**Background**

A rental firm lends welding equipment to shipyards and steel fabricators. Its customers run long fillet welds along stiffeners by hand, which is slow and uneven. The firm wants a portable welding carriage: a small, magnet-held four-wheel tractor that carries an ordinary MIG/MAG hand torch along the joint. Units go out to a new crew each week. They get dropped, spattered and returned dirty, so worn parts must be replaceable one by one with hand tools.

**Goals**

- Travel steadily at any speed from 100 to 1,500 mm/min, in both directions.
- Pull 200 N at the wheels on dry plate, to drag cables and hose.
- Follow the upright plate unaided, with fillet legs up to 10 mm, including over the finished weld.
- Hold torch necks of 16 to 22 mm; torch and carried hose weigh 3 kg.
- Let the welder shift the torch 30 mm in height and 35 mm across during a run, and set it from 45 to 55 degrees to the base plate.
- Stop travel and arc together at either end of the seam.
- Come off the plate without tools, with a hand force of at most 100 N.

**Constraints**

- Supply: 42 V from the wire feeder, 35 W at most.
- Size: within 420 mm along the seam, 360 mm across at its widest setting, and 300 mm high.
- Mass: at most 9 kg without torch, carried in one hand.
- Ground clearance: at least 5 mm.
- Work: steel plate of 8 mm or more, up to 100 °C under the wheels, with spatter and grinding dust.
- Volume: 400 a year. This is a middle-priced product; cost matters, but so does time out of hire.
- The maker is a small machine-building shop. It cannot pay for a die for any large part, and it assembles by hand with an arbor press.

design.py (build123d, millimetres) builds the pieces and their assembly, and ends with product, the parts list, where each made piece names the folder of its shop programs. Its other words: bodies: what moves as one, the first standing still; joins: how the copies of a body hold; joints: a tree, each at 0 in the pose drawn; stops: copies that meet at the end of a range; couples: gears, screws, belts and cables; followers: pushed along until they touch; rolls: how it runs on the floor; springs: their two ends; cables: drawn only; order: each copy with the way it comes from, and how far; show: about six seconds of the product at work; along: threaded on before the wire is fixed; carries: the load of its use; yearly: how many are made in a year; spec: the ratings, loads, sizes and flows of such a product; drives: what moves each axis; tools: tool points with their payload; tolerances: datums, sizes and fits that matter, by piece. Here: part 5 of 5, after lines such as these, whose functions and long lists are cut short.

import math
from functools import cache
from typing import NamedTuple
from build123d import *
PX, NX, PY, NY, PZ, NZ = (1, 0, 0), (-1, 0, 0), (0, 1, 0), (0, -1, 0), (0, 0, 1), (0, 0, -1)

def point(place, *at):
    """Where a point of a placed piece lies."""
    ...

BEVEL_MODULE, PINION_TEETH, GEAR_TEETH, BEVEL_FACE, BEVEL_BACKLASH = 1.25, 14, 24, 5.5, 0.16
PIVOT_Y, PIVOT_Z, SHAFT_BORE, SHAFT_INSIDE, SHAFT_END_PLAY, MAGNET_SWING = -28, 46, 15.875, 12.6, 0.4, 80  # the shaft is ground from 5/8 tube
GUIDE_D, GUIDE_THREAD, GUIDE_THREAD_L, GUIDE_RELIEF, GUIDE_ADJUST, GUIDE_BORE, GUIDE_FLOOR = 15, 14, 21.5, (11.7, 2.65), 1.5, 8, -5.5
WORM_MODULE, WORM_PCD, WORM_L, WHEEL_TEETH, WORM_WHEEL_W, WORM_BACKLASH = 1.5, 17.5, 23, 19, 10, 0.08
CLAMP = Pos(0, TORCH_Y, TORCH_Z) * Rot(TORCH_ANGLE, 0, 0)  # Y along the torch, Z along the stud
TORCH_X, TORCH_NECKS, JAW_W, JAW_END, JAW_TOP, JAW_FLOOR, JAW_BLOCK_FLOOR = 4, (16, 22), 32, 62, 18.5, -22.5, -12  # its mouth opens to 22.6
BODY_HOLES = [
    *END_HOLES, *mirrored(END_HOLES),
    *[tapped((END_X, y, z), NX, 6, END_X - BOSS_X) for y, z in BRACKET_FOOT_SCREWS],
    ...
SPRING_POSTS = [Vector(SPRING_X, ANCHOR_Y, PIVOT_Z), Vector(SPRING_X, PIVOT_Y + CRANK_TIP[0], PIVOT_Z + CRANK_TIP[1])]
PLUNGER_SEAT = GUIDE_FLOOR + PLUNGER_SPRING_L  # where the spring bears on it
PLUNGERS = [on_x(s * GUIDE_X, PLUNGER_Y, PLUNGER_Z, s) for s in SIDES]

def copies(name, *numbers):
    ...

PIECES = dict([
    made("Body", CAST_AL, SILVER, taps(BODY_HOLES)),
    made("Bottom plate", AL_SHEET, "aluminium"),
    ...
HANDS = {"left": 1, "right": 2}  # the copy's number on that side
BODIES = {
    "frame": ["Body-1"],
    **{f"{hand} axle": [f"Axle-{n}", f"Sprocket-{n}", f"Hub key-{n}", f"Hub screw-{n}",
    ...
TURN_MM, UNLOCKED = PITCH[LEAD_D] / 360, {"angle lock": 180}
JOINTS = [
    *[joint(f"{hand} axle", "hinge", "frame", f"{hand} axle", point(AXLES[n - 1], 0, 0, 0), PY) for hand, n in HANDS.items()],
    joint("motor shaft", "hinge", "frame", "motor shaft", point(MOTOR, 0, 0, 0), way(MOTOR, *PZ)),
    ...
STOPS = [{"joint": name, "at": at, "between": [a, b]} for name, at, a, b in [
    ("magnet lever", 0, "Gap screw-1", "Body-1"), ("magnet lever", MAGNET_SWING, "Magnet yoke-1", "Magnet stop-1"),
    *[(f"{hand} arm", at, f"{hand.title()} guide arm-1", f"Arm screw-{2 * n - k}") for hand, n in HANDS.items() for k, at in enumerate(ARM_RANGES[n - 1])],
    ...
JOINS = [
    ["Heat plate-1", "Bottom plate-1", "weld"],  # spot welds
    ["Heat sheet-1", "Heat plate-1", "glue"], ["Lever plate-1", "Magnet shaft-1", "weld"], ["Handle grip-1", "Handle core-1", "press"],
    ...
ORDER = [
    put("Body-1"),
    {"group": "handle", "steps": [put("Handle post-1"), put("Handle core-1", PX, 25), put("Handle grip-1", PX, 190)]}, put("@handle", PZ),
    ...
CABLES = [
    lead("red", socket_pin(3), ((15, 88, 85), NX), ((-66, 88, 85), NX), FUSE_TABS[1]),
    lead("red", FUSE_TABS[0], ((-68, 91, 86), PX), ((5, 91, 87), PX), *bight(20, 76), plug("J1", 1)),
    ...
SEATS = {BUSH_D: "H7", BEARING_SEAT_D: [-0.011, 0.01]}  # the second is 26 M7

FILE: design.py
product = {
    "name": "Portable welding carriage",
    "yearly": 400,
    "pieces": PIECES, "bodies": BODIES, "joins": JOINS, "joints": JOINTS, "stops": STOPS,
    "couples": [
        {"follows": "motor shaft", "drive": "right axle", "ratio": GEAR_TEETH / PINION_TEETH, "between": ["Bevel pinion-1", "Bevel gear-1"]},
        {"follows": "left axle", "drive": "right axle", "between": ["Sprocket-1", "Sprocket-2"], "belt": "Chain-1"},
        {"follows": "height slide", "drive": "height knob", "ratio": -TURN_MM, "between": ["Slide block-1", "Lead screw-1"]},
        {"follows": "cross slide", "drive": "cross knob", "ratio": TURN_MM, "between": ["Slide block-1", "Lead screw-2"]},
        {"follows": "torch angle", "drive": "angle knob", "ratio": 1 / WHEEL_TEETH, "between": ["Worm wheel-1", "Worm-1"]}],
    "followers": [{"joint": f"{hand} switch", "between": [f"End switch lever-{n}", f"{hand.title()} stop plunger-1"], "toward": -1}
                  for hand, n in HANDS.items()],
    "springs": [
        {"copy": "Toggle spring-1", "from": ["frame", list(SPRING_POSTS[0])], "to": ["magnet", list(SPRING_POSTS[1])]},
        *[{"copy": f"Plunger spring-{n}", "from": ["frame", point(PLUNGERS[n - 1], 0, 0, GUIDE_FLOOR)],
           "to": [f"{hand} plunger", point(PLUNGERS[n - 1], 0, 0, PLUNGER_SEAT)]}
          for hand, n in HANDS.items()]],
    "rolls": {"along": PX, "wheels": [[f"{hand} axle", tyre] for hand, n in HANDS.items() for tyre in copies("Tyre", 2 * n - 1, 2 * n)],
              "driven_by": "right axle"},
    "drives": [{"joint": "right axle", "by": ["Gear motor-1", "Motor shaft-1"], "rated": 8.3, "peak": 8.6, "speed": 63, "brake": False}],
    "tools": [{"on": "Torch jaw-1", "at": point(CLAMP, TORCH_X, 0, -3), "payload_kg": 3}],
    "carries": [{"on": ["Torch jaw-1"], "newtons": 30}],
    "cables": CABLES,
    "order": ORDER,
    "show": [
        {"move": {"magnet lever": MAGNET_SWING}, "seconds": 0.8},
        {"move": {"magnet lever": 0, "left arm": -10, "right arm": -10, **UNLOCKED}, "seconds": 0.8},
        {"move": {"height knob": 2160, "cross knob": -3600, "angle knob": -190}, "seconds": 1.6},
        {"move": {"angle lock": 0, "speed knob": 90, "torch shift": 10}, "seconds": 0.6},
        {"move": {"right axle": 360}, "seconds": 3.5, "steady": True}],
    "tolerances": {"Body": {"general": "ISO 2768-mK", "features": [
        {"at": [round(a + w * hole.depth / 2, 2) for a, w in zip(hole.at, hole.along)], "d": hole.d, "size": SEATS[hole.d], "position": 0.1}
        for hole in BODY_HOLES if hole.d in SEATS]},
        # Their pin holes are finished through both pieces at assembly; the programs drill them to size
        "together": [["Magnet shaft", "Spring crank"], ["Torch shaft", "Torch jaw"]]},
    "spec": {"grams": 7000, "volts": 42, "watts": 35, "loads": [
        {"on": "Magnet yoke-1", "newtons": 500, "way": NZ}, {"joint": "magnet lever", "newtons": 150}, {"joint": "right axle", "newton_metres": 8.3}]},
}
